We need a quartz crystal monitor head for vacuum coaters: a carousel of six crystals in one head, so a customer can run through several crystal failures without opening the chamber. People doing long optical runs lose a whole batch today when their only crystal dies. Figure on 200 a year. I want it to cost us no more than €1,400 to build, bought parts included.

It takes standard 14 mm, 6 MHz crystals, one exposed and five shielded. The next one must be in place within 10 seconds, and if the controller loses count it must find its place again with no extra wires. Crystals get changed from the source side, in gloves, with the head still on its bracket. The body has to fit within 115 mm diameter and 70 mm height, connector included but not the lines running up out of it, and the lot should stay under 2 kg. The bracket has six #4-40 screws on a 44 mm circle at the back. The chamber offers two quarter-inch water lines with face-seal fittings (2 L/min, 20 °C, up to 4 bar), a third quarter-inch line on a plain compression union that can carry air or wires, and one SMA coax. Shop air is 5.5 to 6.2 bar, 6.9 at worst; 24 V is there too. Expect 100 W of heat on the front face, with crystals kept below 100 °C. Vacuum is 1e-7 mbar, bakeout 130 °C, leakage under 1e-9 mbar·L/s. Signal path under 1 ohm, insulation over 50 megohm.

We're an ordinary vacuum instrument maker: sheet work, machining, welding and a test bench in house, with outside firms for castings, mouldings, plating, ceramics, furnace work, springs, gears, printing and grinding.

## Design

## What the chamber asks of the head

Heat comes from the front. 100 W over a 97 mm face is 13.5 kW/m², so a 10 mm opening lets about 1.1 W reach the exposed crystal's holder (78.5/7,390 of the face). The water barely notices: 100 W in 2 L/min is 0.7 K. The difficulty is getting heat out of a turning carousel in vacuum.

Any air drive sees supply pressure plus the missing atmosphere: 6.5 bar at least, 7.9 bar at worst. Nothing may be greased.

## Choices that set the layout

| Choice | Taken | Alternative | Why it loses |
|---|---|---|---|
| Drive | welded metal bellows on shop air | vacuum-rated motor | takes a large share of €1,400 and adds heat and wires |
| | | air cylinder | its sliding seal stands between 6.9 bar and a 1e-9 leak limit |
| Step | two 30° strokes of 6 mm | one 60° stroke of about 11 mm | a bellows in proportion needs a 44 mm bay, which runs into the spindle's bush; the present bay is 29.5 mm |
| Bellows position | lying in the bridge | standing on it | 42.5 mm deck + 29.5 mm = 72 mm, over the height limit before any cover |
| Frame | two posts, a bridge, a thin drum | bored housing, 6 mm wall to take threads | 0.67 kg against the drum's 0.14 kg; the head reaches 2.2 kg |
| Base | 304L | copper | conducts far better, but leaves the brazing furnace soft, and its window thread is undone at every crystal change |

The six stations lie on a 52 mm circle, 26 mm apart. The carousel's axis sits 6.5 mm off the base's centre, away from posts and tubes. Centred, the 80.4 mm wheel would hit a post standing 39.8 mm from the middle.

## Cooling what turns

Water runs through a 5 × 4 mm channel in the base, whose centre line passes 7 mm from the carousel's axis. There an 18-finger beryllium copper ring is clamped to the base and rubs on the wheel. Each finger is 3 × 0.12 mm and about 5.8 mm long: 240 W/mK × 6.48 mm² / 5.8 mm = 0.27 W/K, or 4 K for 1.1 W. The dry rubbing contact adds more; I estimate 15 K per watt in all.

The wheel turns on one 4 mm ball between two cones, with a PEEK bush above. A spring in the hub presses it down with 16 N (2.5 N/mm × 6.4 mm). Even upside down that exceeds the carousel's 4 N weight and the fingers' 4 N push.

## One air pulse, half a station

The bellows is 16 mm outside and 10 mm inside, an effective 133 mm². At 5.5 bar in vacuum it gives 0.65 MPa × 133 = 86 N. The return spring takes 25 N at rest and 43 N at full stroke. At rest it must beat the atmosphere left in the vented bellows, 13 N, plus the folds' own stiffness. I estimate the whole demand at 60 to 69 N with dry friction. In open air, where crystals are changed, the bellows gives only 0.55 × 133 = 73 N. That is too close for an estimate: the demand must be measured, and the return spring softened if it is higher.

The stem's pawl pushes a 12-tooth ratchet. One tooth at the 10.2 mm tip radius is a 5.3 mm chord, so 6 mm lets the pawl drop behind the next. A sprung roller seats between two teeth and centres the wheel. A 0.2 mm orifice in the air tube's tip slows the stroke.

The ratchet sits on two spindle flats with 0.04 mm nominal play. That is 0.02/1.83 = 0.011 rad, or 0.28 mm at the crystal. The collar's 10 mm throat clears the holder's 8 mm aperture by 1 mm all round.

## Finding a live crystal with one coax

A fixed wiper presses on the button above the exposed crystal. Current passes through button, leaf spring, rivet and three-finger spring to the crystal, and returns through the metal frame. Alumina insulates each button. A pin in the wheel earths the wiper at one of the twelve positions, so the controller can step until it sees the short.

## Changing crystals from the source side

A slotted collar with an M22 thread closes the window. With it out, the 17.9 mm holder passes with 1.5 mm a side. Holders push in and latch on canted coil springs; an undercut in the mouth takes spreading tweezers. The crystal stays shut in its holder until the bench.

## Pieces, and what 200 a year allows

No moulds or castings pay at this number. Small ceramics are pressed, since each head needs twelve.

| Pieces | Material | Process and what it asks |
|---|---|---|
| Base | 304L | milled; round channel corners, a ledge for the lid |
| Channel lid; plate | 304L; 304 | laser; stock thickness, plain holes |
| Water and air tubes | 304L | bent; one radius, straight ends |
| Glands, bellows flange; posts | 316L; 304L | turned |
| Wheel | 304 | turned, hobbed, milled; free run-out for the hob |
| Hub, holders, spacer, spring anchors | 304 | turned, then drilled or milled |
| Spindle, bellows cap, pivot and roller screws | 17-4PH | turned |
| Bridge, cover top, keeper; air block | 304; 304L | milled; inside radii |
| Drum | 304 | rolled and seam welded; drilled afterwards |
| Buttons, aperture collar | 304, silvered | turned; silver stops the collar's thread galling |
| Ratchet, pawl | 440C | profile cut, hardened, finished bores |
| Ball seat, pillars; detent arm | phosphor bronze | turned; cut from plate |
| Finger ring, crystal and button springs, wiper | beryllium copper, plated | laser, formed; 0.5 mm bends |
| Contact rivets | OFHC copper, gilded | turned, rolled over at assembly |
| Retainers, crystal retainers | alumina | pressed and fired; no undercuts, loose fits |
| Bush, insulator, stem guide; thrust washer | PEEK; PTFE | machined |
| Bellows | AM350, akin to 17-4PH | edge-welded rings; stopped both ways |
| Snap rings; coil springs | 301; 304 | wire bent; wound |

Bought: crystals, canted springs, ball, 683 bearing, orifice, SMA jack, FKM sleeve, pins, screws, nuts and washers.

## Building it

1. Braze lid, posts and tubes to the base, and glands to the tubes; leak test.
2. Clamp the finger ring under the ball seat; add the ball.
3. Build the carousel on hub and spindle, push in loaded holders, and set it on the ball.
4. Add the bridge with detent, socket and wiper. One post hole is a slot, which takes up the brazed posts' spacing.
5. Screw on the tested bellows unit, then fit ratchet and springs; check every station.
6. Fit the collar, close cover top and keeper round the tubes, and screw on the drum.

## Against the brief

| Target | Verdict |
|---|---|
| 115 × 70 mm | met: 100.5 × 59 mm, socket included |
| Under 2 kg | met by estimate, about 1.7 kg (base with lid and collar 0.47, cover 0.43, wheel 0.22, the rest 0.55) |
| Six crystals, one exposed | met: six 14.2 mm seats for 14 mm crystals, one window |
| Change within 10 s | to be tested |
| Finds its place, no extra wires | met in the head: one short in twelve positions; ask the buyer whether the controller can tell it from a dead crystal |
| Changed from the source side, in gloves | access met; estimated 11 N in and 16 N out, to be tested |
| Bracket, water, air and coax connections | met for six #4-40 on 44 mm, 6.35 mm air tube and SMA; water is open until the buyer confirms split nuts for the glands |
| 5.5 to 6.9 bar air | to be tested |
| 4 bar water | to be tested |
| Crystals below 100 °C | to be tested |
| 1e-7 mbar, 130 °C bake, 1e-9 leakage | to be tested |
| 1 ohm, 50 megohm | to be tested |
| €1,400 | not costed; pieces, outside work and bought parts must be priced before release |

Weak spots still open:
- Stainless conducts poorly. The base's rim beyond the window is up to 36 mm from the water and may run some 70 K above it (13.5 kW/m² × 0.036² / (2 × 15 × 0.0085)). The sum leaves out the window, which cuts that path; a thermal model must settle it, and the channel move closer if the rim is too hot.
- The wheel's cooling depends on a dry rubbing contact, to be measured on the first head.
- Only the base is cooled, so I would keep surroundings under 130 °C, the limit for the head itself; the buyer hasn't yet agreed to this.
- Ratchet, pawl and bearings run dry; their life is unproven. So is the bellows' fatigue life at 7.9 bar and 6 mm, to be worked out with its maker for a cycle count from the buyer.

design.py (build123d, millimetres) builds the pieces and their assembly, and ends with product, the parts list, where each made piece names the folder of its shop programs. Its other words: bodies: what moves as one, the first standing still; joins: how the copies of a body hold; joints: a tree, each at 0 in the pose drawn; after: joints that move first; holds_by: the pair that keeps a setting, or hand, or load; stops: copies that meet at the end of a range; followers: pushed along until they touch; springs: their two ends; order: each copy with the way it comes from, and how far; show: about six seconds of the product at work; pushed: stays until it is moved on; part_of: the larger machine; yearly: how many are made in a year; spec: the ratings, loads, sizes and flows of such a product; turn: leaves its place by turning; harnesses: wires and cables with their ends, holds and runs, cut to length; tolerances: datums, sizes and fits that matter, by piece. Part 1 of 2:

FILE: design.py
"""Six-crystal carousel quartz sensor head: water cooled, indexed by an air bellows."""
from math import acos, asin, cos, degrees, pi, radians, sin, sqrt, tan

from build123d import *


PITCH = {2: 0.4, 3: 0.5}
CLEAR = {2: 2.4, 3: 3.4}
M2_BLIND, M3_BLIND = (5.2, 6.4), (7, 8.5)  # tapped and drilled depth
RELIEF = 1.4  # of a thread's undercut, in pitches off the diameter
EDGE, PLAY = 0.3, 0.04
TIGHT, GRIP = 0.02, 0.06  # interference of ground pins; of knurls and plastics
SMALL_WASHER_T, RELIEF_L = 0.5, 1.1
PLATE_T = 2.66  # thickness of plate, ratchet, pawl and detent arm

# Base and water circuit
BASE_D, BASE_T = 97, 8.5
AXIS_X = 6.5  # the carousel's axis, set away from the tubes
STATIONS, STATION_R, WINDOW_ANGLE = 6, 26, 60
WINDOW_D, WINDOW_PITCH = 22, 1  # M22 x 1, passes a holder
COLLAR_D, COLLAR_T, COLLAR_MOUTH = 24, 2.5, 16.5
COLLAR_SLOT = (2.4, 1.5)  # width and depth, for a flat blade
APERTURE, THROAT_D = 8, 10  # of the holders and of the collar
TUBE_D, TUBE_WALL, TUBE_BORE, BEND_R, SOCKET_D, SOCKET_L = 6.35, 0.9, 4.6, 19, 6.4, 4
TUBE_X, TUBE_Y, TUBE_LEAN = -38, 18, 218
TUBE_PLACES = [(TUBE_X, -TUBE_Y), (TUBE_X, TUBE_Y)]
INLET_RUNS = [(188, 0), (98.5, 10), (53.5, 35.5)]  # length to the next corner, angle from upright
OUTLET_RUNS = [(192, 0), (104, 5.5), (53.5, 35.5)]
CHANNEL = [TUBE_PLACES[0], (-14, -30), (24, -30), (38, -10), (-11, TUBE_Y), TUBE_PLACES[1]]
CHANNEL_W, CHANNEL_TOP, CHANNEL_R, LID_W, LID_T = 5, 5.2, 10, 10, 1.21
NIPPLE_D, NIPPLE_H = 9.4, 1.2  # the fillet at each tube's foot is cut on the base
NIPPLE_TOP = BASE_T + NIPPLE_H
GLAND_L, GLAND_NECK, GLAND_COLLAR, GLAND_HEAD, GLAND_NOSE = 12.5, 8.9, 12.65, 11.4, 4.8  # face seal 1/4, closed by the coater's split nuts
BEAD_D, BEAD_R, BEAD_H = 7.85, 1.2, 0.4
POSTS = [(-41.5, -8), (-39, 8)]
POST_D, SPIGOT_D, SPIGOT_DOWN, SPIGOT_UP = 7, 5, 3.5, 6.5
FOOT_D, FOOT_H = 9.2, 8.5
POST_FLOAT = 0.6  # a slot in the bridge takes up the spacing of the brazed posts
BALL_D, CONE_D, SEAT_D, SEAT_T, VENT_D = 4, 3.6, 19.5, 1, 1.5
SEAT_THREAD, SEAT_PITCH, SEAT_L, SEAT_BLIND = 5, 0.5, 4.4, (5.1, 5.9)  # M5 x 0.5, which the carousel's drag tightens
SEAT_DIP_D, SEAT_DIP, KEY_D, KEY_R = 13, 0.5, 2, 5  # the seat clamps with its rim; holes for a pin spanner
LEAF_R = 0.5  # bend radius of the leaf springs
FINGER_T, FINGER_W, FINGER_HUB, FINGER_HOLE, FINGERS = 0.12, 3, 20.4, 5.1, 18  # lead the wheel's heat to the base

# Carousel
WHEEL_Z, WHEEL_T, TEETH_H, RIM_D = 10, 8.5, 7.5, 77
MODULE, TEETH, PRESSURE_ANGLE = 0.6, 132, 20  # the teeth are a grip for indexing by hand
WHEEL_D = MODULE * (TEETH + 2)
WHEEL_TOP = WHEEL_Z + WHEEL_T
FINGER_RISE = WHEEL_Z - BASE_T - FINGER_T
FINGER_PATH = [(0, 0), (10.6, 0), (15.8, FINGER_RISE), (16.4, FINGER_RISE)]
PLATE_D, SCALLOP_R, SCALLOP_DEPTH, PLATE_SCREW_R = 74, 9, 1.8, 31
HUB_D, HUB_H = 23, 15.5
HUB_SCREW_R, HUB_TAP, SUNK_HEAD_D, WELL_D, WELL_DEPTH = 8.5, 5, 6.72, 11, 10
SPINDLE_D, SPINDLE_FLATS, FLAT_BAND, PIN_D, PIN_Z = 6, 4.7, 0.012, 2.5, 20.8
BALL_Z = BASE_T + FINGER_T + SEAT_T - CONE_D / 2 + BALL_D / sqrt(2)
SPINDLE_Z = BALL_Z + BALL_D / sqrt(2) - CONE_D / 2
CRYSTAL_D, CRYSTAL_T, CRYSTAL_SEAT = 14, 0.3, 14.2  # standard 6 MHz monitor crystal
POCKET_D, POCKET_PASS = 18, 13
GARTER_D, GARTER_GROOVE_D, GARTER_GROOVE_W, GARTER_Z = 1.75, 20.7, 2, 1  # the pocket spring as seated, and its groove
RETAINER_D, RETAINER_UP, RETAINER_RIM_D, RETAINER_RIM_T = 12, 5.8, 19.5, 1.5
RETAINER_PLAY, RETAINER_SEAT = 0.4, 1.7  # the plate traps the ceramic without clamping it
BUTTON_D, BUTTON_H, SHANK_D, SHANK_L, STUD_END = 9, 2.7, 4, 4, 9.4
BUTTON_TOP = WHEEL_TOP + RETAINER_UP + BUTTON_H
HOME_D, HOME_L, HOME_R, HOME_ANGLE = 3, 16, 25, 90  # earths the wiper at one half step, from which the controller counts

# Push-in crystal holder, loaded on the bench; heights from the wheel's underside
HOLDER_D, HOLDER_H, HOLDER_PROUD, HOLDER_FLOOR, LEAD_IN = POCKET_D - 0.1, 5.5, 0.9, 1.1, (0.5, 1.4)
LATCH_R, LATCH_DEPTH, LATCH_Z = 2, 0.45, 1.4  # the pocket spring bears on this groove's upper flank and draws the holder home
MOUTH_D, TOOL_GROOVE_D, TOOL_GROOVE_Z, GROOVE_W = 13, 14.4, -0.3, 0.7  # undercut for spreading tweezers
CUP_BORE, LEDGE_Z = 15, 1.7
KEEP_D, KEEP_H, SKIRT_BORE, SKIRT_H = 14.7, 2, 12.7, 0.8  # the crystal retainer's skirt shuts in the live spring
KEEP_TOP = LEDGE_Z + KEEP_H
SNAP_WIRE, SNAP_GROOVE_D, SNAP_CORNERS, SNAP_R, SNAP_LEG = 0.6, 15.9, 5, 2, 1.4
SNAP_REACH = (SNAP_GROOVE_D - SNAP_WIRE) / 2 - SNAP_R  # to the centres of its bends
SNAP_FLAT, SNAP_SIDE = SNAP_REACH * cos(pi / SNAP_CORNERS) + SNAP_R, 2 * SNAP_REACH * sin(pi / SNAP_CORNERS)
DISC_D, DISC_T, RIVET_D, RIVET_BORE, RIVET_HEAD_D, RIVET_HEAD_T = 6, 0.4, 2, 1.3, 3.2, 0.25
CONTACT_T, CONTACT_W, CONTACT_HUB, CONTACT_HOLE, CONTACT_FINGERS = 0.06, 2, 4.2, 2.1, 3
CONTACT_DROP = LEDGE_Z + SKIRT_H - HOLDER_FLOOR - CRYSTAL_T - CONTACT_T
CONTACT_PATH = [(0, 0), (2.4, 0), (5.3, -CONTACT_DROP), (5.9, -CONTACT_DROP)]
TONGUE_T, TONGUE_W = 0.12, 4.2  # the button spring, which presses on the rivet's disc
TONGUE_DROP = WHEEL_T - RETAINER_RIM_T - KEEP_TOP - DISC_T - TONGUE_T
TONGUE_PATH = [(0.8, -TONGUE_DROP), (-0.2, -TONGUE_DROP), (-4.4, -2.1), (-4.4, 0), (2.4, 0)]

# Bridge and signal contact
BOSS_Z, BRIDGE_Z, DECK_Z = 34.6, 35.7, 42.5
BRIDGE_OUTLINE = [(-46, -12), (-33, -12), (-28, -14.5), (-7, -14.5), (-1, -3), (8, -9), (36, -9), (29, 26), (6, 34), (-20, 34),
                  (-32, 24), (-32, 12.5), (-46, 12.5)]
BRIDGE_R = 3.5
BUSH_D, BUSH_BORE, THRUST_D, THRUST_T = 8, 6.1, 10.6, 1
PILLARS, PILLAR_D, PILLAR_H, PILLAR_STUD = [(30.5, -4), (-26, 19), (14, 27)], 7, 8, 6
PILLAR_BLIND, PILLAR_MOUTH, PILLAR_SLOT = (5.8, 6.6), 2, (1.2, 1.2)
JACK_AT, JACK_D, JACK_PITCH, JACK_THREAD, JACK_H, JACK_PIN = (-15, 26), 6.35, 0.706, 6.4, 16, 9  # SMA, 1/4-36 UNS
JACK_Z = DECK_Z + SMALL_WASHER_T
INSULATOR_AT, INSULATOR_SIZE = (15.5, 3), (11, 12, 5.2)
WIPER_SCREWS, INSULATOR_SCREWS = [(13, 0), (18, 0)], [(13, 6), (18, 6)]
WIPER_T, WIPER_W = 0.2, 4.5
WIPER_Z = BRIDGE_Z - INSULATOR_SIZE[2] - WIPER_T / 2
WIPER_DROP = WIPER_Z - WIPER_T / 2 - BUTTON_TOP
WIPER_PATH = [(-7.5, 1.6 - WIPER_DROP), (-1, -WIPER_DROP), (1, -WIPER_DROP), (9.4, 0), (25, 0)]

# Indexing drive, measured from the carousel's axis with x along the stem
STEM_Y, STEM_Z, STEM_D, STEM_L, STROKE = 8.5, 42, 4, 40, 6
DRIVE_ANGLE = degrees(asin(STEM_Y / (AXIS_X - TUBE_X)))  # puts the air tube midway between the water tubes
AIR_X = -STEM_Y / tan(radians(DRIVE_ANGLE))
TROUGH_X, TROUGH_W, TROUGH_Z, BAY_W, BAY_R = -48, 7, 38.4, 17.2, 2.5
AIR_WALL, AIR_BORE = 1.7, 3  # the tip takes a 1/4 inch compression union, with the sleeve slid back
ORIFICE_BORE, ORIFICE_D, ORIFICE_L = 0.2, 3.175, 3.2  # a 1/8 inch insert in the tip slows the stroke
AIR_RUNS = [(131, 0), (131, 3.7)]
SLEEVE_D, SLEEVE_BORE, SLEEVE_L, SLEEVE_TAPER, SLEEVE_CREASES, AIR_TIP = 8.2, 6.15, 50, 24, (26, 38), 8
BLOCK_FACE, BLOCK_TOP = -37.5, 48.3
BLOCK_OUTLINE = [(-53, -2, 3), (-44, -2, 3), (BLOCK_FACE, 4, 1), (BLOCK_FACE, 19.6, 2), (-46.5, 20.8, 3)]
BELLOWS_D, BELLOWS_BORE, BELLOWS_L, LIP_T = 16, 10, 12, 1
NECK_D, NECK_L, PLUG_D, PLUG_L, STOP_D, PORT_AT = 6.6, 1.5, 4.3, 2.6, 9, 1.5
BELLOWS_X = BLOCK_FACE + NECK_L + LIP_T
CAP_X = BELLOWS_X + BELLOWS_L
PILOT_L, HEAD_D, HEAD_L, NOSE_D, CAP_L, STEM_SINK, PIVOT_AT, VENT_AT, CAP_VENT = 10, 10, 9, 6.4, 13, 5, 4.5, 7.5, 1.3
BAY_END = CAP_X + HEAD_L + STROKE  # ends the stroke
GUIDE_X, GUIDE_L, GUIDE_W, GUIDE_TOP, GUIDE_PITCH, GUIDE_BORE = 20, 6, 19, 46, 13, 4.2
RATCHET_Z, RATCHET_TEETH, RATCHET_TIP, RATCHET_ROOT, TOOTH_R = 45.8, 12, 10.2, 7.1, 0.2
RATCHET_BORE = [(x * (SPINDLE_D + PLAY) / 2, y * (SPINDLE_FLATS + PLAY) / 2, 0.5) for x, y in ((1, 1), (-1, 1), (-1, -1), (1, -1))]
RATCHET_TOP = RATCHET_Z + PLATE_T
PAWL_OUTLINE = [(12.87, -1.43, 0.25), (9.6, 3.7, 1), (6, 5.2, 2), (-2.9, 3.2, 0.5), (-3.5, -1, 2), (-3.5, -4.5, 0.5), (-1.6, -6, 1),
                (-1.6, -11, 1.5), (1.6, -11, 1.5), (1.6, -3.5, 2), (6.4, 1.2, 2)]  # its heel stops on the cap's lip
PAWL_LIFT, PAWL_EYE, EYE_D = 12, (0, -9.2), 1.5
OVERRUN_PIN, OVERRUN_D, OVERRUN_L = (-4, 15.1), 4, 12  # keeps the pawl in mesh at the end of the stroke
PIVOT_D, PIVOT_L, PIVOT_HEAD_D, PIVOT_HEAD_H, PIVOT_THREAD = 4, 2.9, 6, 1.3, 4.6
SLOT_W, SLOT_DEPTH = 0.8, 0.6
JAM_L = 3  # a set screw, run against a pivot screw's tip, locks it
ROLLER_D, ROLLER_BORE, ROLLER_W, RACE_D, SPACER_T = 7, 3, 3, 4.3, 0.5  # ball bearing 683
ROLLER_SEAT, DETENT_ANGLE, ARM_REACH, ARM_EYE, ARM_EYE_D = 12.11, 13.6, 12, (-30, -10), 2  # the roller seats between two teeth
ARM_OUTLINE = [(3.2, -3.2, 3), (3.2, 3.2, 3), (-14, 3.2, 5), (-26.5, -7.5, 3), (-32.6, -7.5, 0.8),
               (-32.6, -12.5, 2), (-24.5, -12.5, 5), (-13.5, -3.2, 5)]
ANCHORS, ANCHOR_D, ANCHOR_SINK, ANCHOR_H = [(-36.5, -3), (-18, -6)], 3.6, 4, 6.2
ANCHOR_NECK, ANCHOR_GROOVE = 2.2, (3.7, 5.3)
# Coil springs: wire, outside diameter, active coils, free length (over the hooks, where it has them)
THRUST_SPRING, RETURN_SPRING = (0.9, 10, 3, 15), (1, 6.4, 18, 38)
PAWL_SPRING, DETENT_SPRING = (0.35, 4, 20, 14.7), (0.8, 6.4, 10, 20)  # wound without initial tension

# Cover
DRUM_D, DRUM_T, DRUM_H = 100.5, 1.21, 47.2
TOP_T, TOP_PROUD = 5, 0.6
JACK_HOLE, SPINDLE_HOLE = 11, 7.6  # the second clears the ratchet's screw
TUBE_HOLES = [(7.6, -TUBE_Y), (7.3, 0), (7.6, TUBE_Y)]
KEEPER_W, KEEPER_R, KEEPER_WEB, KEEPER_NOTCH = 49, 2.5, 5.5, 7  # closes the top round the tubes
TOP_D = DRUM_D - 2 * DRUM_T - 0.2
TOP_Z = DECK_Z + PILLAR_H
RIM_SCREWS, RIM_SCREW_ANGLE, RIM_SCREW_Z, RIM_HEAD_D, RIM_HOLE = 4, 39, 1.9, 3.8, 2.3
MOUNT_D, MOUNT_PITCH, MOUNT_R, MOUNT_HOLES, MOUNT_ANGLE = 2.845, 0.635, 22, 6, 19  # #4-40 UNC, none over the bellows
LOCK_NECK, LOCK_THREAD, LOCK_RECESS_D, LOCK_SEAT = 5, 3, 6, 3  # captive screws
LOCK_FREE = 1.5  # with the pillar's mouth, room for the screw's thread to leave one thread before it meets the other
LOCK_TRAVEL = LOCK_NECK  # backed up into the cover's thread
COVER_LIFT, COVER_TILT, COVER_DIP = 35, 9.5, 32
COVER_RISE = 92  # held level, it slides on up to the air tube's bend

# Frames and patterns
AXIS = Pos(AXIS_X, 0)
WINDOW = AXIS * Rot(Z=WINDOW_ANGLE) * Pos(STATION_R, 0)
WIPER = WINDOW * Rot(Z=90)
DRIVE = AXIS * Rot(Z=DRIVE_ANGLE)
STEM = DRIVE * Pos(0, STEM_Y, STEM_Z) * Plane.YZ.location  # z along the stem, y up
PAWL = DRIVE * Pos(CAP_X + PIVOT_AT, STEM_Y, RATCHET_Z)
ARM = DRIVE * Rot(Z=DETENT_ANGLE) * Pos(ARM_REACH, -ROLLER_SEAT, DECK_Z)
ROLLER = ARM * Pos(-ARM_REACH, 0, PLATE_T + PLAY)
AIR = Pos((DRIVE * Pos(AIR_X, STEM_Y, BLOCK_TOP - SOCKET_L)).position)
INLET, OUTLET = (Pos(*at, NIPPLE_TOP - SOCKET_L) * Rot(Z=TUBE_LEAN) for at in TUBE_PLACES)
COVER_PIVOT = Pos(TUBE_X, 0, TOP_T / 2) * Rot(Z=COVER_DIP)
COVER = Pos(0, 0, TOP_Z + COVER_LIFT) * COVER_PIVOT * Rot(Y=COVER_TILT) * COVER_PIVOT.inverse()
STATION_PLACES = PolarLocations(STATION_R, STATIONS).locations
PLATE_SCREWS = PolarLocations(PLATE_SCREW_R, STATIONS, 180 / STATIONS).locations
HOME = Rot(Z=HOME_ANGLE) * Pos(HOME_R, 0)
KEY_PLACES = PolarLocations(KEY_R, 2, 90).locations
HUB_SCREWS = PolarLocations(HUB_SCREW_R, 3).locations
MOUNT_PLACES = PolarLocations(MOUNT_R, MOUNT_HOLES, MOUNT_ANGLE).locations
RIM_PLACES = [p * Pos(0, 0, RIM_SCREW_Z) * Rot(Y=90) for p in PolarLocations(DRUM_D / 2, RIM_SCREWS, RIM_SCREW_ANGLE)]
GUIDE_SCREWS = [(GUIDE_X + GUIDE_L / 2, STEM_Y + side * GUIDE_PITCH / 2) for side in (-1, 1)]
KEEPER_SCREWS = [Pos(TUBE_X - KEEPER_WEB, side * TUBE_Y / 2, TOP_T / 2) * Rot(Y=-90) for side in (-1, 1)]


def point(frame, *at):
    return tuple((frame * Pos(*at)).position)


def plan(frame, places):
    return [point(frame, *at)[:2] for at in places]


BRIDGE_M2 = plan(DRIVE, GUIDE_SCREWS) + plan(WIPER, INSULATOR_SCREWS)
BRIDGE_M3 = PILLARS + plan(ARM, [(0, 0)])
DIP_AT, DIP_D, DIP_DEPTH = point(ROLLER, 0, 0)[:2], 7.8, 2.6  # clears the roller's nut
BLOCK_SCREWS = plan(DRIVE.inverse(), POSTS)


# Features
def rod(d, z0, z1, mode=Mode.ADD):
    with Locations((0, 0, (z0 + z1) / 2)):
        Cylinder(d / 2, z1 - z0, mode=mode)


def bore(d, z0, z1, places=((0, 0),)):
    with Locations(*places):
        rod(d, z0, z1, Mode.SUBTRACT)


def blind_thread(d, depths, mouth, places=((0, 0),)):
    bore(d, mouth - depths[0], mouth + 1, places)
    bore(d - PITCH[d], mouth - depths[1], mouth, places)


def taper(d0, d1, z0, z1, mode=Mode.SUBTRACT):
    with Locations((0, 0, (z0 + z1) / 2)):
        Cone(d0 / 2, d1 / 2, z1 - z0, mode=mode)


def prism(sketch, z0, z1, mode=Mode.ADD):
    extrude(Pos(0, 0, z0) * sketch, z1 - z0, dir=(0, 0, 1), mode=mode)


def bevel(part, size, *rims):
    """Chamfers the round edges given as (diameter, z)."""
    circles = part.edges().filter_by(GeomType.CIRCLE)
    chamfer([e for e in circles for d, z in rims if abs(e.radius - d / 2) + abs(e.arc_center.Z - z) < 1e-4], size)


def driver_slot(top, width=SLOT_W, depth=SLOT_DEPTH, length=10):
    with Locations((0, 0, top)):
        Box(length, width, 2 * depth, mode=Mode.SUBTRACT)


def stud(d, pitch, shoulder, tip):
    """A male thread that points down, with its relief."""
    rod(d - RELIEF * pitch, shoulder - RELIEF_L, shoulder)
    rod(d, tip + EDGE, shoulder - RELIEF_L)
    taper(d - 2 * EDGE, d, tip, tip + EDGE, Mode.ADD)


def rounded(corners):
    """A polygon of (x, y, corner radius)."""
    with BuildSketch() as outline:
        Polygon(*[corner[:2] for corner in corners], align=None)
        for x, y, radius in corners:
            fillet(outline.vertices().sort_by_distance((x, y, 0))[0], radius)
    return outline.sketch


def hexagon(flats):
    with BuildSketch() as outline:
        RegularPolygon(flats / 2, 6, major_radius=False)
    return outline.sketch


def ring(outside, inside, height):
    with BuildPart() as part:
        rod(outside, 0, height)
        bore(inside, 0, height)
    return part.part


def leaf(path, thickness, width):
    """A bent strip whose middle follows a path of (x, z)."""
    with BuildPart() as strip:
        with BuildLine(Plane.XZ) as middle:
            FilletPolyline(*path, radius=LEAF_R + thickness / 2)
        with BuildSketch(Plane(middle.wire() @ 0, x_dir=(0, 1, 0), z_dir=middle.wire() % 0)):
            Rectangle(width, thickness)
        sweep()
    return strip.part


def spider(path, thickness, width, count, hub, hole):
    with BuildPart() as spring:
        rod(hub, -thickness / 2, thickness / 2)
        finger = leaf(path, thickness, width)
        with PolarLocations(0, count):
            add(finger)
        Hole(hole / 2)
    return spring.part


def corners(runs):
    path = [(0, 0)]
    for length, angle in runs:
        path.append((path[-1][0] + length * sin(radians(angle)), path[-1][1] + length * cos(radians(angle))))
    return path


def tube_end(runs):
    x, z = corners(runs)[-1]
    return Pos(x, 0, z) * Rot(Y=runs[-1][1])


def tube(runs, wall):
    with BuildPart() as part:
        with BuildLine(Plane.XZ):
            FilletPolyline(*corners(runs), radius=BEND_R)
        with BuildSketch():
            Circle(TUBE_D / 2)
            Circle(TUBE_D / 2 - wall, mode=Mode.SUBTRACT)
        sweep()
    return part.part


# Base and water circuit
def channel(width):
    with BuildSketch() as outline:
        with BuildLine():
            FilletPolyline(*CHANNEL, radius=CHANNEL_R)
            offset(amount=width / 2)
        make_face()
    return outline.sketch


def make_base():
    with BuildPart() as base:
        rod(BASE_D, 0, BASE_T)
        bevel(base, EDGE, (BASE_D, 0), (BASE_D, BASE_T))
        prism(channel(LID_W), 0, LID_T, Mode.SUBTRACT)
        prism(channel(CHANNEL_W), 0, CHANNEL_TOP, Mode.SUBTRACT)
        with Locations(*TUBE_PLACES):
            taper(NIPPLE_D, NIPPLE_D - 2 * NIPPLE_H, BASE_T, NIPPLE_TOP, Mode.ADD)
        bore(TUBE_BORE, 0, NIPPLE_TOP, TUBE_PLACES)
        bore(SOCKET_D, NIPPLE_TOP - SOCKET_L, NIPPLE_TOP, TUBE_PLACES)
        bore(SPIGOT_D, BASE_T - SPIGOT_DOWN - 0.5, BASE_T, POSTS)
        bore(SPIGOT_D - 0.2, BASE_T - SPIGOT_DOWN - 1.1, BASE_T, POSTS)
        for d, depth in zip((SEAT_DIP_D, SEAT_THREAD, SEAT_THREAD - SEAT_PITCH), (SEAT_DIP, *SEAT_BLIND)):
            bore(d, BASE_T - depth, BASE_T, [AXIS])
        bore(WINDOW_D, 0, BASE_T, [WINDOW])
        bore(COLLAR_D + EDGE, 0, COLLAR_T, [WINDOW])
    return base.part


def make_channel_lid():
    with BuildPart() as lid:
        prism(channel(LID_W - 0.2), 0, LID_T)
    return lid.part


def make_inlet_tube():
    return tube(INLET_RUNS, TUBE_WALL)


def make_outlet_tube():
    return tube(OUTLET_RUNS, TUBE_WALL)


def make_gland():
    shoulder, face = GLAND_L - GLAND_NOSE, GLAND_L - BEAD_H
    with BuildPart() as gland:
        rod(GLAND_NECK, 0, shoulder)
        rod(GLAND_HEAD, shoulder, face)
        rod(GLAND_COLLAR, shoulder, shoulder + GLAND_NOSE / 2)
        bevel(gland, EDGE, (GLAND_NECK, 0), (GLAND_COLLAR, shoulder), (GLAND_COLLAR, shoulder + GLAND_NOSE / 2))
        bevel(gland, 2 * EDGE, (GLAND_HEAD, face))
        with Locations((0, 0, GLAND_L - BEAD_R)):
            Torus(BEAD_D / 2, BEAD_R)
        bore(TUBE_BORE, 0, GLAND_L)
        bore(SOCKET_D, 0, SOCKET_L)
    return gland.part


def make_post():
    spigot, shoulder = SPIGOT_D - PLAY, BRIDGE_Z - BASE_T
    top = shoulder + SPIGOT_UP
    with BuildPart() as post:
        rod(spigot, -SPIGOT_DOWN, top)
        rod(POST_D, 0, shoulder)
        rod(FOOT_D, 0, FOOT_H)
        bevel(post, EDGE, (spigot, -SPIGOT_DOWN), (spigot, top), (FOOT_D, FOOT_H))
        blind_thread(3, M3_BLIND, top)
    return post.part


def make_ball_seat():
    with BuildPart() as seat:
        rod(SEAT_D, 0, SEAT_T)
        rod(SEAT_THREAD, -SEAT_DIP, 0)  # centres the finger ring
        stud(SEAT_THREAD, SEAT_PITCH, -SEAT_DIP, -SEAT_L)
        taper(0, CONE_D, SEAT_T - CONE_D / 2, SEAT_T)
        Hole(VENT_D / 2)
        bore(KEY_D, 0, SEAT_T, KEY_PLACES)
    return seat.part


def make_finger_ring():
    return spider(FINGER_PATH, FINGER_T, FINGER_W, FINGERS, FINGER_HUB, FINGER_HOLE)


def make_aperture_collar():
    relief = COLLAR_T + 2 * WINDOW_PITCH
    with BuildPart() as collar:
        rod(COLLAR_D, 0, COLLAR_T)
        rod(WINDOW_D - RELIEF * WINDOW_PITCH, COLLAR_T, relief)
        rod(WINDOW_D, relief, BASE_T)
        bevel(collar, 2 * EDGE, (WINDOW_D, BASE_T))
        taper(COLLAR_MOUTH, THROAT_D, 0, BASE_T - 0.5)
        bore(THROAT_D, 0, BASE_T)
        driver_slot(0, *COLLAR_SLOT, COLLAR_D + 1)
    return collar.part


# Carousel
def tooth_gap():
    """The room between two involute teeth, about +x."""
    pitch_r = MODULE * TEETH / 2
    pressure = radians(PRESSURE_ANGLE)

    def flank(r):
        roll = acos(pitch_r * cos(pressure) / r)
        return Vector(r, 0).rotate(Axis.Z, degrees(pi / 2 / TEETH + tan(roll) - roll - tan(pressure) + pressure))

    left = [flank(pitch_r + height * MODULE) for height in (-1.25, 0, 1.25)]
    right = [(p.X, -p.Y) for p in left]
    with BuildSketch() as gap:
        with BuildLine():
            ThreePointArc(*left)
            ThreePointArc(*right)
            Line(left[0], right[0])
            Line(left[2], right[2])
        make_face()
    return gap.sketch


def make_wheel():
    gap = tooth_gap()
    with BuildPart() as wheel:
        with BuildSketch():
            Circle(WHEEL_D / 2)
            with PolarLocations(0, TEETH, 180 / TEETH):
                add(gap, mode=Mode.SUBTRACT)
        extrude(amount=TEETH_H)
        rod(RIM_D, TEETH_H, WHEEL_T)
        bevel(wheel, EDGE, (RIM_D, WHEEL_T))
        bore(SPINDLE_D, 0, WHEEL_T)
        bore(POCKET_PASS, 0, WHEEL_T, STATION_PLACES)
        bore(POCKET_D, 0, HOLDER_H, STATION_PLACES)
        bore(GARTER_GROOVE_D, GARTER_Z, GARTER_Z + GARTER_GROOVE_W, STATION_PLACES)
        bore(HOME_D - TIGHT, 0, WHEEL_T, [HOME])
        bore(RETAINER_RIM_D + RETAINER_PLAY, WHEEL_T - RETAINER_SEAT, WHEEL_T, STATION_PLACES)
        bore(3, 0, WHEEL_T, PLATE_SCREWS)
        with Locations(*[place * Rot(X=180) for place in HUB_SCREWS]):
            CounterSinkHole(CLEAR[3] / 2, SUNK_HEAD_D / 2, counter_sink_angle=90)
    return wheel.part


def make_hub():
    with BuildPart() as hub:
        rod(HUB_D, 0, HUB_H)
        bevel(hub, EDGE, (HUB_D, HUB_H))
        bore(SPINDLE_D, 0, HUB_H)
        bore(WELL_D, HUB_H - WELL_DEPTH, HUB_H)  # for the thrust spring
        bore(3, 0, HUB_TAP, HUB_SCREWS)
        bore(2.5, 0, HUB_H, HUB_SCREWS)  # drilled through to vent
        bore(PIN_D - TIGHT, -HUB_D, HUB_D, [Pos(0, 0, PIN_Z - WHEEL_TOP) * Rot(X=90)])
    return hub.part


def make_spindle():
    d, top = SPINDLE_D - PLAY, RATCHET_TOP - 0.2
    with BuildPart() as spindle:
        rod(d, SPINDLE_Z, top)
        bevel(spindle, EDGE, (d, SPINDLE_Z), (d, top))
        taper(CONE_D, 0, SPINDLE_Z, SPINDLE_Z + CONE_D / 2)
        with PolarLocations(SPINDLE_FLATS / 2, 2, DRIVE_ANGLE + 90), Locations((0, 0, RATCHET_Z)):
            Box(d, d, d, align=(Align.MIN, Align.CENTER, Align.MIN), mode=Mode.SUBTRACT)
        blind_thread(3, M3_BLIND, top)
        bore(PIN_D - TIGHT, -d, d, [Pos(0, 0, PIN_Z) * Rot(X=90)])
    return spindle.part


def make_plate():
    with BuildPart() as plate:
        with BuildSketch():
            Circle(PLATE_D / 2)
            with PolarLocations(PLATE_D / 2 + SCALLOP_R - SCALLOP_DEPTH, STATIONS, 180 / STATIONS):
                Circle(SCALLOP_R, mode=Mode.SUBTRACT)
        extrude(amount=PLATE_T)
        bore(HUB_D + 0.4, 0, PLATE_T)
        bore(RETAINER_D + 2 * RETAINER_PLAY, 0, PLATE_T, STATION_PLACES)
        bore(CLEAR[3], 0, PLATE_T, [*PLATE_SCREWS, HOME])
    return plate.part


def make_retainer():
    with BuildPart() as retainer:
        rod(RETAINER_D, 0, RETAINER_UP)
        rod(RETAINER_RIM_D, -RETAINER_RIM_T, 0)
        bevel(retainer, EDGE, (RETAINER_D, RETAINER_UP))
        bore(CLEAR[2], -RETAINER_RIM_T, RETAINER_UP)
        bore(SHANK_D + 0.2, RETAINER_UP - SHANK_L - 0.5, RETAINER_UP)
        with BuildSketch(), Locations((RETAINER_RIM_D / 2, 0)):  # vents the pocket
            SlotOverall(RETAINER_RIM_D - RETAINER_D - 0.2, 2)
        extrude(amount=-RETAINER_RIM_T, mode=Mode.SUBTRACT)
    return retainer.part


def make_button():
    with BuildPart() as button:
        rod(BUTTON_D, 0, BUTTON_H)
        rod(SHANK_D, -SHANK_L, 0)  # shank and M2 stud
        rod(2, -STUD_END, 0)
        bevel(button, EDGE, (BUTTON_D, BUTTON_H), (2, -STUD_END))
    return button.part


def make_button_spring():
    with BuildPart() as spring:
        add(leaf(TONGUE_PATH, TONGUE_T, TONGUE_W))
        bore(CONTACT_HOLE, -1, 1)
    return spring.part


# Crystal holder
def make_holder():
    with BuildPart() as holder:
        rod(HOLDER_D, -HOLDER_PROUD, HOLDER_H - LEAD_IN[1])
        taper(HOLDER_D, HOLDER_D - 2 * LEAD_IN[0], HOLDER_H - LEAD_IN[1], HOLDER_H, Mode.ADD)
        with Locations((0, 0, LATCH_Z)):
            Torus(HOLDER_D / 2 - LATCH_DEPTH + LATCH_R, LATCH_R, mode=Mode.SUBTRACT)
        bore(APERTURE, 0, HOLDER_FLOOR)
        bore(CRYSTAL_SEAT, HOLDER_FLOOR, HOLDER_H)
        bore(CUP_BORE, LEDGE_Z, HOLDER_H)
        bore(SNAP_GROOVE_D, KEEP_TOP, KEEP_TOP + GROOVE_W)
        bore(MOUTH_D, -HOLDER_PROUD, TOOL_GROOVE_Z)
        bore(TOOL_GROOVE_D, TOOL_GROOVE_Z, TOOL_GROOVE_Z + GROOVE_W)
    return holder.part


def make_crystal_retainer():
    with BuildPart() as retainer:
        rod(KEEP_D, 0, KEEP_H)
        bore(SKIRT_BORE, 0, SKIRT_H)
        bore(RIVET_D + 0.2, 0, KEEP_H)
    return retainer.part


def make_contact_rivet(rolled=True):
    """A disc with a hollow shank, which vents the holder."""
    grip = KEEP_H - SKIRT_H + CONTACT_T
    tail = RIVET_HEAD_T * (RIVET_HEAD_D ** 2 - RIVET_BORE ** 2) / (RIVET_D ** 2 - RIVET_BORE ** 2)
    with BuildPart() as rivet:
        rod(DISC_D, 0, DISC_T)
        rod(RIVET_D, -grip if rolled else -grip - tail, 0)
        if rolled:
            rod(RIVET_HEAD_D, -grip - RIVET_HEAD_T, -grip)
        Hole(RIVET_BORE / 2)
    return rivet.part


def make_snap_ring():
    """An open polygon of wire: its corners lie in the groove, its sides over the crystal retainer."""
    end = SNAP_SIDE / 2 - SNAP_LEG
    bends = [point(Rot(Z=360 / SNAP_CORNERS * (k + 0.5)), SNAP_FLAT / cos(pi / SNAP_CORNERS), 0) for k in range(SNAP_CORNERS)]
    with BuildPart() as snap:
        with BuildLine():
            FilletPolyline((SNAP_FLAT, end, 0), *bends, (SNAP_FLAT, -end, 0), radius=SNAP_R)
        with BuildSketch(Plane((SNAP_FLAT, end, 0), z_dir=(0, 1, 0))):
            Circle(SNAP_WIRE / 2)
        sweep()
    return snap.part


def make_crystal_spring():
    return spider(CONTACT_PATH, CONTACT_T, CONTACT_W, CONTACT_FINGERS, CONTACT_HUB, CONTACT_HOLE)


# Bridge and signal contact
def bridge_outline():
    with BuildSketch() as outline:
        Polygon(*BRIDGE_OUTLINE, align=None)
        with Locations(AXIS):
            Circle(HUB_D / 2)
        fillet(outline.vertices(), BRIDGE_R)
    return outline.sketch


def trough():
    with BuildSketch() as outline, Locations(DRIVE * Pos(-4, STEM_Y)):
        SlotOverall(2 * (-4 - TROUGH_X), TROUGH_W)
    return outline.sketch


def post_slot():
    along = Vector(POSTS[1]) - Vector(POSTS[0])
    with BuildSketch() as outline, Locations(POSTS[1]):
        SlotCenterToCenter(POST_FLOAT, SPIGOT_D, rotation=along.get_angle(Vector(1, 0)))
    return outline.sketch


def bellows_bay(corner):
    with BuildSketch() as outline, Locations(DRIVE * Pos((BLOCK_FACE + BAY_END) / 2, STEM_Y)):
        RectangleRounded(BAY_END - BLOCK_FACE, BAY_W, corner)
    return outline.sketch


def make_bridge():
    with BuildPart() as bridge:
        prism(bridge_outline(), BRIDGE_Z, DECK_Z)
        with Locations(AXIS):
            rod(HUB_D, BOSS_Z, BRIDGE_Z)
        prism(trough(), TROUGH_Z, DECK_Z, Mode.SUBTRACT)
        prism(bellows_bay(BAY_R), BOSS_Z, DECK_Z, Mode.SUBTRACT)
        bore(BUSH_D, BOSS_Z, DECK_Z, [AXIS])
        bore(SPIGOT_D, BOSS_Z, DECK_Z, POSTS[:1])
        prism(post_slot(), BOSS_Z, DECK_Z, Mode.SUBTRACT)
        bore(PIN_D, BOSS_Z, DECK_Z, plan(DRIVE, ANCHORS))
        bore(OVERRUN_D - 0.3, BOSS_Z, DECK_Z, plan(DRIVE, [OVERRUN_PIN]))
        bore(OVERRUN_D - TIGHT, RATCHET_TOP - OVERRUN_L, DECK_Z, plan(DRIVE, [OVERRUN_PIN]))
        bore(JACK_D, BOSS_Z, DECK_Z, [JACK_AT])
        bore(3, BOSS_Z, DECK_Z, BRIDGE_M3)
        bore(2, BOSS_Z, DECK_Z, BRIDGE_M2)
        bore(DIP_D, DECK_Z - DIP_DEPTH, DECK_Z, [DIP_AT])
    return bridge.part


def make_bush():
    length = DECK_Z - BOSS_Z - 0.2
    with BuildPart() as bush:
        rod(THRUST_D, -THRUST_T, 0)
        rod(BUSH_D + GRIP, 0, length)
        bevel(bush, EDGE, (BUSH_D + GRIP, length))
        bore(BUSH_BORE, -THRUST_T, length)  # closes by the interference when pressed in
    return bush.part


def make_pillar():
    with BuildPart() as pillar:
        rod(PILLAR_D, 0, PILLAR_H)
        stud(3, PITCH[3], 0, -PILLAR_STUD)
        blind_thread(3, PILLAR_BLIND, PILLAR_H)
        bore(CLEAR[3], PILLAR_H - PILLAR_MOUTH, PILLAR_H)
        driver_slot(PILLAR_H, *PILLAR_SLOT)
    return pillar.part


def make_thrust_washer():
    return ring(THRUST_D, SPINDLE_D + 0.2, THRUST_T)


def make_insulator():
    with BuildPart() as block:
        with BuildSketch(), Locations(INSULATOR_AT):
            RectangleRounded(*INSULATOR_SIZE[:2], 1.5)
        extrude(amount=INSULATOR_SIZE[2])
        bore(2, 0, INSULATOR_SIZE[2], WIPER_SCREWS)
        bore(CLEAR[2], 0, INSULATOR_SIZE[2], INSULATOR_SCREWS)
    return block.part


def make_wiper():
    with BuildPart() as wiper:
        add(leaf(WIPER_PATH, WIPER_T, WIPER_W))
        bore(CLEAR[2], -1, 1, WIPER_SCREWS)
    return wiper.part


# Indexing drive
def make_air_tube():
    with BuildPart() as air:
        add(tube(AIR_RUNS, AIR_WALL))
        bore(ORIFICE_D - TIGHT, -ORIFICE_L - 0.5, 1, [tube_end(AIR_RUNS)])
    return air.part


def block_keel():
    """The part of the air block that lies in the trough."""
    near, far, back = STEM_Y - TROUGH_W / 2 + 0.2, STEM_Y + TROUGH_W / 2 - 0.2, TROUGH_X + 0.6
    return rounded([(back, near, 3.2), (BLOCK_FACE, near, EDGE), (BLOCK_FACE, far, EDGE), (back, far, 3.2)])


def make_air_block():
    along = [Pos(0, STEM_Y, STEM_Z) * Rot(Y=90)]
    with BuildPart() as block:
        prism(rounded(BLOCK_OUTLINE), DECK_Z, BLOCK_TOP)
        prism(block_keel(), TROUGH_Z + EDGE, DECK_Z)
        bore(CLEAR[3], DECK_Z, BLOCK_TOP, BLOCK_SCREWS)
        bore(SOCKET_D, BLOCK_TOP - SOCKET_L, BLOCK_TOP, [(AIR_X, STEM_Y)])
        bore(AIR_BORE, STEM_Z - AIR_BORE / 2, BLOCK_TOP, [(AIR_X, STEM_Y)])
        bore(AIR_BORE - 0.5, AIR_X, BLOCK_FACE, along)
        bore(PLUG_D, BLOCK_FACE - PLUG_L - 0.2, BLOCK_FACE, along)
    return block.part


def make_bellows_flange():
    back = -LIP_T - NECK_L - PLUG_L
    with BuildPart() as flange:
        rod(BELLOWS_D, -LIP_T, 0)
        rod(NECK_D, -LIP_T - NECK_L, 0)
        rod(PLUG_D - PLAY, back, 0)
        rod(STOP_D, 0, BELLOWS_L)  # guides the folds and the cap, and is the rear stop
        bevel(flange, EDGE, (PLUG_D - PLAY, back), (STOP_D, BELLOWS_L))
        bore(AIR_BORE, back, BELLOWS_L)
        bore(VENT_D, -STOP_D, STOP_D, [Pos(0, 0, PORT_AT) * Rot(X=90)])
    return flange.part


def make_bellows():
    return ring(BELLOWS_D, BELLOWS_BORE, BELLOWS_L)


def make_bellows_cap():
    drilled = CAP_L - STEM_SINK - 0.6
    with BuildPart() as cap:
        rod(AIR_BORE - PLAY, -PILOT_L, 0)
        rod(BELLOWS_D, 0, LIP_T)
        rod(HEAD_D, 0, HEAD_L)
        rod(NOSE_D, 0, CAP_L)
        bevel(cap, EDGE, (AIR_BORE - PLAY, -PILOT_L), (HEAD_D, HEAD_L))
        bore(STEM_D - TIGHT, CAP_L - STEM_SINK, CAP_L)
        bore(STEM_D - 0.2, drilled, CAP_L)
        taper(0, STEM_D - 0.2, drilled - 0.7, drilled)
        with Locations((0, RATCHET_Z - PLAY - STEM_Z, LIP_T)):  # the pawl's seat
            Box(HEAD_D, HEAD_D, HEAD_L, align=(Align.CENTER, Align.MIN, Align.MIN), mode=Mode.SUBTRACT)
        bore(3, -HEAD_D, HEAD_D, [Pos(0, 0, PIVOT_AT) * Rot(X=90)])
        bore(CAP_VENT, -HEAD_D, HEAD_D, [Pos(0, 0, VENT_AT) * Rot(X=90)])  # vents the stem's seat
    return cap.part


def guide_outline(width):
    with BuildSketch() as outline, Locations((GUIDE_X + GUIDE_L / 2, STEM_Y)):
        RectangleRounded(GUIDE_L, width, EDGE)
    return outline.sketch


def make_stem_guide():
    with BuildPart() as guide:
        prism(guide_outline(GUIDE_W), DECK_Z, GUIDE_TOP)
        prism(guide_outline(TROUGH_W - 0.4), TROUGH_Z + EDGE, DECK_Z)
        bore(CLEAR[2], DECK_Z, GUIDE_TOP, GUIDE_SCREWS)
        bore(GUIDE_BORE, GUIDE_X, GUIDE_X + GUIDE_L, [Pos(0, STEM_Y, STEM_Z) * Rot(Y=90)])
    return guide.part


def ratchet_corners():
    return [(*point(Rot(Z=360 / RATCHET_TEETH * k), r, 0)[:2], TOOTH_R) for k in range(RATCHET_TEETH) for r in (RATCHET_TIP, RATCHET_ROOT)]


def make_ratchet():
    with BuildPart() as ratchet:
        prism(rounded(ratchet_corners()), 0, PLATE_T)
        prism(rounded(RATCHET_BORE), 0, PLATE_T, Mode.SUBTRACT)
    return ratchet.part


def make_pawl():
    with BuildPart() as pawl:
        prism(rounded(PAWL_OUTLINE), 0, PLATE_T)
        bore(PIVOT_D, 0, PLATE_T)
        bore(EYE_D, 0, PLATE_T, [PAWL_EYE])
    return pawl.part


def make_detent_arm():
    with BuildPart() as arm:
        prism(rounded(ARM_OUTLINE), 0, PLATE_T)
        bore(PIVOT_D, 0, PLATE_T)
        bore(3, 0, PLATE_T, [(-ARM_REACH, 0)])
        bore(ARM_EYE_D, 0, PLATE_T, [ARM_EYE])
    return arm.part


def make_roller_spacer():
    return ring(RACE_D, ROLLER_BORE + 0.1, SPACER_T)


def make_roller_screw():
    seat = SPACER_T + ROLLER_W
    with BuildPart() as screw:
        rod(RACE_D, seat, seat + PIVOT_HEAD_H)  # bears on the inner ring only
        rod(ROLLER_BORE, -PIVOT_THREAD, seat)
        bevel(screw, EDGE, (ROLLER_BORE, -PIVOT_THREAD))
        driver_slot(seat + PIVOT_HEAD_H)
    return screw.part


def make_pivot_screw():
    with BuildPart() as screw:
        rod(PIVOT_HEAD_D, PIVOT_L, PIVOT_L + PIVOT_HEAD_H)
        rod(PIVOT_D - PLAY, 0, PIVOT_L)
        stud(3, PITCH[3], 0, -PIVOT_THREAD)
        driver_slot(PIVOT_L + PIVOT_HEAD_H)
    return screw.part


def make_anchor():
    with BuildPart() as anchor:
        rod(PIN_D + GRIP, -ANCHOR_SINK, 0)  # knurled
        rod(ANCHOR_D, 0, ANCHOR_GROOVE[0])
        rod(ANCHOR_NECK, *ANCHOR_GROOVE)
        rod(ANCHOR_D, ANCHOR_GROOVE[1], ANCHOR_H)
        bevel(anchor, EDGE, (PIN_D + GRIP, -ANCHOR_SINK))
    return anchor.part


def hooked(sizes, lever, eye, eye_d, anchor):
    """The ends of an extension spring: one hook goes through the lever's eye, the other round the anchor's neck."""
    wire, outside, *_ = sizes
    eye, neck = Vector(point(lever, *eye, PLATE_T / 2)), Vector(point(DRIVE, *anchor, DECK_Z + sum(ANCHOR_GROOVE) / 2))
    centre = eye + Vector(neck.X - eye.X, neck.Y - eye.Y).normalized() * (eye_d / 2 + sqrt((outside / 2 - wire) ** 2 - PLATE_T ** 2 / 4))
    way = (neck - centre).normalized()
    return centre - way * outside / 2, neck + way * (ANCHOR_NECK / 2 + wire)


PAWL_HOOKS = hooked(PAWL_SPRING, PAWL, PAWL_EYE, EYE_D, ANCHORS[0])
DETENT_HOOKS = hooked(DETENT_SPRING, ARM, ARM_EYE, ARM_EYE_D, ANCHORS[1])
WELL_Z = WHEEL_TOP + HUB_H - WELL_DEPTH


def coil(sizes, length):
    wire, outside, *_ = sizes
    return ring(outside, outside - 2 * wire, length)


def hooked_coil(sizes, start, end):
    wire, outside, *_ = sizes
    length, mean = (end - start).length, outside - wire
    with BuildPart() as hook:
        with BuildLine(Plane.YZ):
            Line((mean / 2, outside), (mean / 2, outside / 2))
            CenterArc((0, outside / 2), mean / 2, 0, -220)
        with BuildSketch(Plane.XY.offset(outside)), Locations((0, mean / 2)):
            Circle(wire / 2 - 0.01)
        sweep()
    with BuildPart() as spring:
        rod(outside, mean, length - mean)
        Hole(outside / 2 - wire)
        with Locations(Pos(), Pos(0, 0, length) * Rot(180, 0, 90)):
            add(hook.part)
    return spring.part


def make_thrust_spring():
    return coil(THRUST_SPRING, BOSS_Z - 2 * THRUST_T - WELL_Z)


def make_return_spring():
    return coil(RETURN_SPRING, GUIDE_X - CAP_X - CAP_L)


def make_pawl_spring():
    return hooked_coil(PAWL_SPRING, *PAWL_HOOKS)


def make_detent_spring():
    return hooked_coil(DETENT_SPRING, *DETENT_HOOKS)


# Cover
def top_disc():
    with BuildPart() as disc:
        rod(TOP_D, 0, TOP_T)
        for d, y in TUBE_HOLES:
            bore(d, 0, TOP_T, [(TUBE_X, y)])
    return disc.part


def keeper_room(width):
    with BuildSketch() as outline, Locations((TUBE_X, 0)):
        RectangleRounded(TOP_D / 2 + TUBE_X + 2 * KEEPER_R, width, KEEPER_R, align=(Align.MAX, Align.CENTER))
    return outline.sketch


def make_keeper():
    with BuildPart() as keeper:
        add(top_disc())
        prism(keeper_room(KEEPER_W - 0.2), 0, TOP_T, Mode.INTERSECT)
        with BuildSketch(), Locations(*[point(at, 0, 0)[:2] for at in KEEPER_SCREWS]):
            RectangleRounded(2 * KEEPER_NOTCH, KEEPER_NOTCH, 1.5, align=(Align.MAX, Align.CENTER))
        extrude(amount=TOP_T, mode=Mode.SUBTRACT)
        bore(CLEAR[2], -KEEPER_WEB, 1, KEEPER_SCREWS)
    return keeper.part


def make_cover_top():
    with BuildPart() as top:
        add(top_disc())
        bevel(top, EDGE, (TOP_D, TOP_T))
        prism(keeper_room(KEEPER_W), 0, TOP_T, Mode.SUBTRACT)
        blind_thread(2, M2_BLIND, -KEEPER_WEB, KEEPER_SCREWS)
        bore(LOCK_RECESS_D, LOCK_SEAT, TOP_T, PILLARS)
        bore(JACK_HOLE, 0, TOP_T, [JACK_AT])
        bore(SPINDLE_HOLE, 0, TOP_T, [AXIS])
        bore(3, 0, TOP_T, PILLARS)
        bore(CLEAR[3], 0, LOCK_FREE, PILLARS)
        bore(MOUNT_D, 0, TOP_T, MOUNT_PLACES)
        blind_thread(2, M2_BLIND, (TOP_D - DRUM_D) / 2, RIM_PLACES)
    return top.part


def make_cover_drum():
    rim = TOP_T - TOP_PROUD
    with BuildPart() as drum:
        rod(DRUM_D, rim - DRUM_H, rim)
        bore(DRUM_D - 2 * DRUM_T, rim - DRUM_H, rim)
        bore(RIM_HOLE, -2 * DRUM_T, 1, RIM_PLACES)
        with Locations(*RIM_PLACES):
            taper(0, RIM_HEAD_D + 2, -RIM_HEAD_D / 2, 1)
    return drum.part


# Bought parts
def make_screw(d, length, head_d, head_h, key):
    with BuildPart() as screw:
        rod(d, -length, 0)
        rod(head_d, 0, head_h)
        bevel(screw, d / 12, (head_d, head_h))
        prism(hexagon(key), head_h / 2, head_h, Mode.SUBTRACT)
    return screw.part


def make_sunk_screw(d, length, head_d, key=None):
    with BuildPart() as screw:
        rod(d, -length, 0)
        taper(d, head_d, (d - head_d) / 2, 0, Mode.ADD)
        if key:
            prism(hexagon(key), -1.3, 0, Mode.SUBTRACT)
        else:
            driver_slot(0, d / 4)
    return screw.part


def make_captive_screw():
    with BuildPart() as screw:
        rod(5.5, 0, 1.8)
        rod(2.2, -LOCK_NECK, 0)
        rod(3, -LOCK_NECK - LOCK_THREAD, -LOCK_NECK)
        driver_slot(1.8)
    return screw.part


def make_pocket_spring():
    with BuildPart() as spring:  # a cut length, which springs out into its groove
        with BuildSketch(Plane.XZ), Locations(((GARTER_GROOVE_D - GARTER_D) / 2, GARTER_D / 2)):
            Circle(GARTER_D / 2)
        revolve(axis=Axis.Z, revolution_arc=345)
    return spring.part


def make_roller():
    with BuildPart() as roller:
        add(ring(ROLLER_D, RACE_D + 0.1, ROLLER_W))
        bore(ROLLER_D - 1.2, -EDGE, EDGE, [(0, 0, 0), (0, 0, ROLLER_W)])
    return roller.part


def make_orifice():
    with BuildPart() as orifice:
        rod(ORIFICE_D, -ORIFICE_L, 0)
        bore(VENT_D, 0.5 - ORIFICE_L, 0)
        bore(ORIFICE_BORE, -ORIFICE_L, 0)
    return orifice.part


def make_nut(d, flats, height):
    with BuildPart() as nut:
        prism(hexagon(flats), 0, height)
        Hole(d / 2)
    return nut.part


def make_jam_screw():
    with BuildPart() as screw:
        rod(3, -JAM_L, 0)
        prism(hexagon(1.5), -1.2, 0, Mode.SUBTRACT)
    return screw.part


def make_jack():
    with BuildPart() as jack:
        rod(JACK_D, -JACK_THREAD, JACK_H)
        prism(hexagon(8), 0, 3)
        rod(1.27, -JACK_PIN, 0)
        bore(4.6, JACK_H - 1.9, JACK_H)
    return jack.part


def make_round(d, length):
    with BuildPart() as part:
        rod(d, 0, length)
    return part.part


def make_ball():
    with BuildPart() as ball:
        Sphere(BALL_D / 2)
    return ball.part


def make_sleeve():
    with BuildPart() as sleeve:
        taper(TUBE_D + 0.5, SLEEVE_D, 0, SLEEVE_TAPER, Mode.ADD)
        rod(SLEEVE_D, SLEEVE_TAPER, SLEEVE_L)
        bevel(sleeve, 2 * EDGE, (SLEEVE_D, SLEEVE_L))
        with Locations(*[(0, 0, z) for z in SLEEVE_CREASES]):
            Torus(SLEEVE_D / 2 + 0.2, 0.4, mode=Mode.SUBTRACT)
        bore(SLEEVE_BORE, 0, SLEEVE_L)
    return sleeve.part


def spanning(start, end):
    return Plane(start, x_dir=Vector(0, 0, 1).cross(end - start), z_dir=end - start).location

if __name__ == "__main__":
    gland, post, anchor, pillar = make_gland(), make_post(), make_anchor(), make_pillar()
    holder, retainer, button, crystal_spring, nut = make_holder(), make_retainer(), make_button(), make_crystal_spring(), make_nut(2, 4, 1)
    crystal_retainer, rivet, snap_ring = make_crystal_retainer(), make_contact_rivet(), make_snap_ring()
    button_spring, pocket_spring = make_button_spring(), make_pocket_spring()
    crystal, lock_washer, pivot_screw = make_round(CRYSTAL_D, CRYSTAL_T), ring(5.6, 3.1, 1), make_pivot_screw()
    plate_screw, bridge_screw = make_screw(3, 10, 5.5, 3, 2.5), make_screw(3, 12, 5.7, 1.65, 2)
    leaf_screw, block_screw = make_screw(2, 5, 3.8, 2, 1.5), make_screw(2, 10, 3.8, 2, 1.5)
    small_washer, jam_screw = ring(4.4, 2.1, SMALL_WASHER_T), make_jam_screw()
    hub_screw, rim_screw, captive_screw = make_sunk_screw(3, 12, SUNK_HEAD_D, 2), make_sunk_screw(2, 5, RIM_HEAD_D), make_captive_screw()
    stations = [AXIS * place for place in STATION_PLACES]
    pockets = [at * Pos(0, 0, WHEEL_Z) for at in stations]
    contact_z = WHEEL_TOP - RETAINER_RIM_T - TONGUE_T
    stud_seats = [at * Pos(0, 0, contact_z) * Rot(X=180) for at in stations]
    insulator_seats = [WIPER * Pos(*at, WIPER_Z + WIPER_T / 2) * Rot(X=180) for at in INSULATOR_SCREWS]
    wiper_seats = [WIPER * Pos(*at, WIPER_Z - WIPER_T / 2) * Rot(X=180) for at in WIPER_SCREWS]
    guide_seats = [DRIVE * Pos(*at, GUIDE_TOP) for at in GUIDE_SCREWS]
    on_washer = Pos(0, 0, SMALL_WASHER_T)
    pivots = [PAWL * Pos(0, 0, -PLAY), ARM]
    assembly = Compound(children=[
        Pos(0, 0, 0) * make_base(),  # Base-1
        Pos(0, 0, 0) * make_channel_lid(),  # Channel lid-1
        INLET * make_inlet_tube(),  # Inlet tube-1
        OUTLET * make_outlet_tube(),  # Outlet tube-1
        INLET * tube_end(INLET_RUNS) * Pos(0, 0, -SOCKET_L) * gland,  # Gland-1
        OUTLET * tube_end(OUTLET_RUNS) * Pos(0, 0, -SOCKET_L) * gland,  # Gland-2
        *[Pos(*at, BASE_T) * post for at in POSTS],  # Post
        WINDOW * make_aperture_collar(),  # Aperture collar-1
        AXIS * Pos(0, 0, BASE_T + FINGER_T / 2) * make_finger_ring(),  # Finger ring-1
        AXIS * Pos(0, 0, BASE_T + FINGER_T) * make_ball_seat(),  # Ball seat-1
        AXIS * Pos(0, 0, BALL_Z) * make_ball(),  # Ball-1
        AXIS * Pos(0, 0, WHEEL_Z) * make_wheel(),  # Wheel-1
        AXIS * Pos(0, 0, WHEEL_TOP) * make_hub(),  # Hub-1
        *[AXIS * at * Pos(0, 0, WHEEL_Z) * Rot(X=180) * hub_screw for at in HUB_SCREWS],  # Hub screw
        AXIS * make_spindle(),  # Spindle-1
        AXIS * Pos(0, 10, PIN_Z) * Rot(X=90) * make_round(PIN_D, 20),  # Cross pin-1
        AXIS * Pos(0, 0, WHEEL_TOP) * make_plate(),  # Plate-1
        *[AXIS * at * Pos(0, 0, WHEEL_TOP + PLATE_T) * lock_washer for at in PLATE_SCREWS],  # Lock washer
        *[AXIS * at * Pos(0, 0, WHEEL_TOP + PLATE_T + 1) * plate_screw for at in PLATE_SCREWS],  # Plate screw
        AXIS * HOME * Pos(0, 0, BUTTON_TOP - HOME_L) * make_round(HOME_D, HOME_L),  # Home pin-1
        *[at * Pos(0, 0, GARTER_Z) * pocket_spring for at in pockets],  # Pocket spring
        *[at * holder for at in pockets],  # Holder
        *[at * Pos(0, 0, HOLDER_FLOOR) * crystal for at in pockets],  # Crystal
        *[at * Pos(0, 0, LEDGE_Z + SKIRT_H - CONTACT_T / 2) * crystal_spring for at in pockets],  # Crystal spring
        *[at * Pos(0, 0, LEDGE_Z) * crystal_retainer for at in pockets],  # Crystal retainer
        *[at * Pos(0, 0, KEEP_TOP) * rivet for at in pockets],  # Contact rivet
        *[at * Pos(0, 0, KEEP_TOP + SNAP_WIRE / 2) * snap_ring for at in pockets],  # Snap ring
        *[at * Pos(0, 0, WHEEL_TOP) * retainer for at in stations],  # Retainer
        *[at * Pos(0, 0, WHEEL_TOP + RETAINER_UP) * button for at in stations],  # Button
        *[at * Pos(0, 0, contact_z + TONGUE_T / 2) * button_spring for at in stations],  # Button spring
        *[at * small_washer for at in stud_seats + insulator_seats + wiper_seats + guide_seats],  # Small lock washer
        *[at * on_washer * nut for at in stud_seats],  # Nut
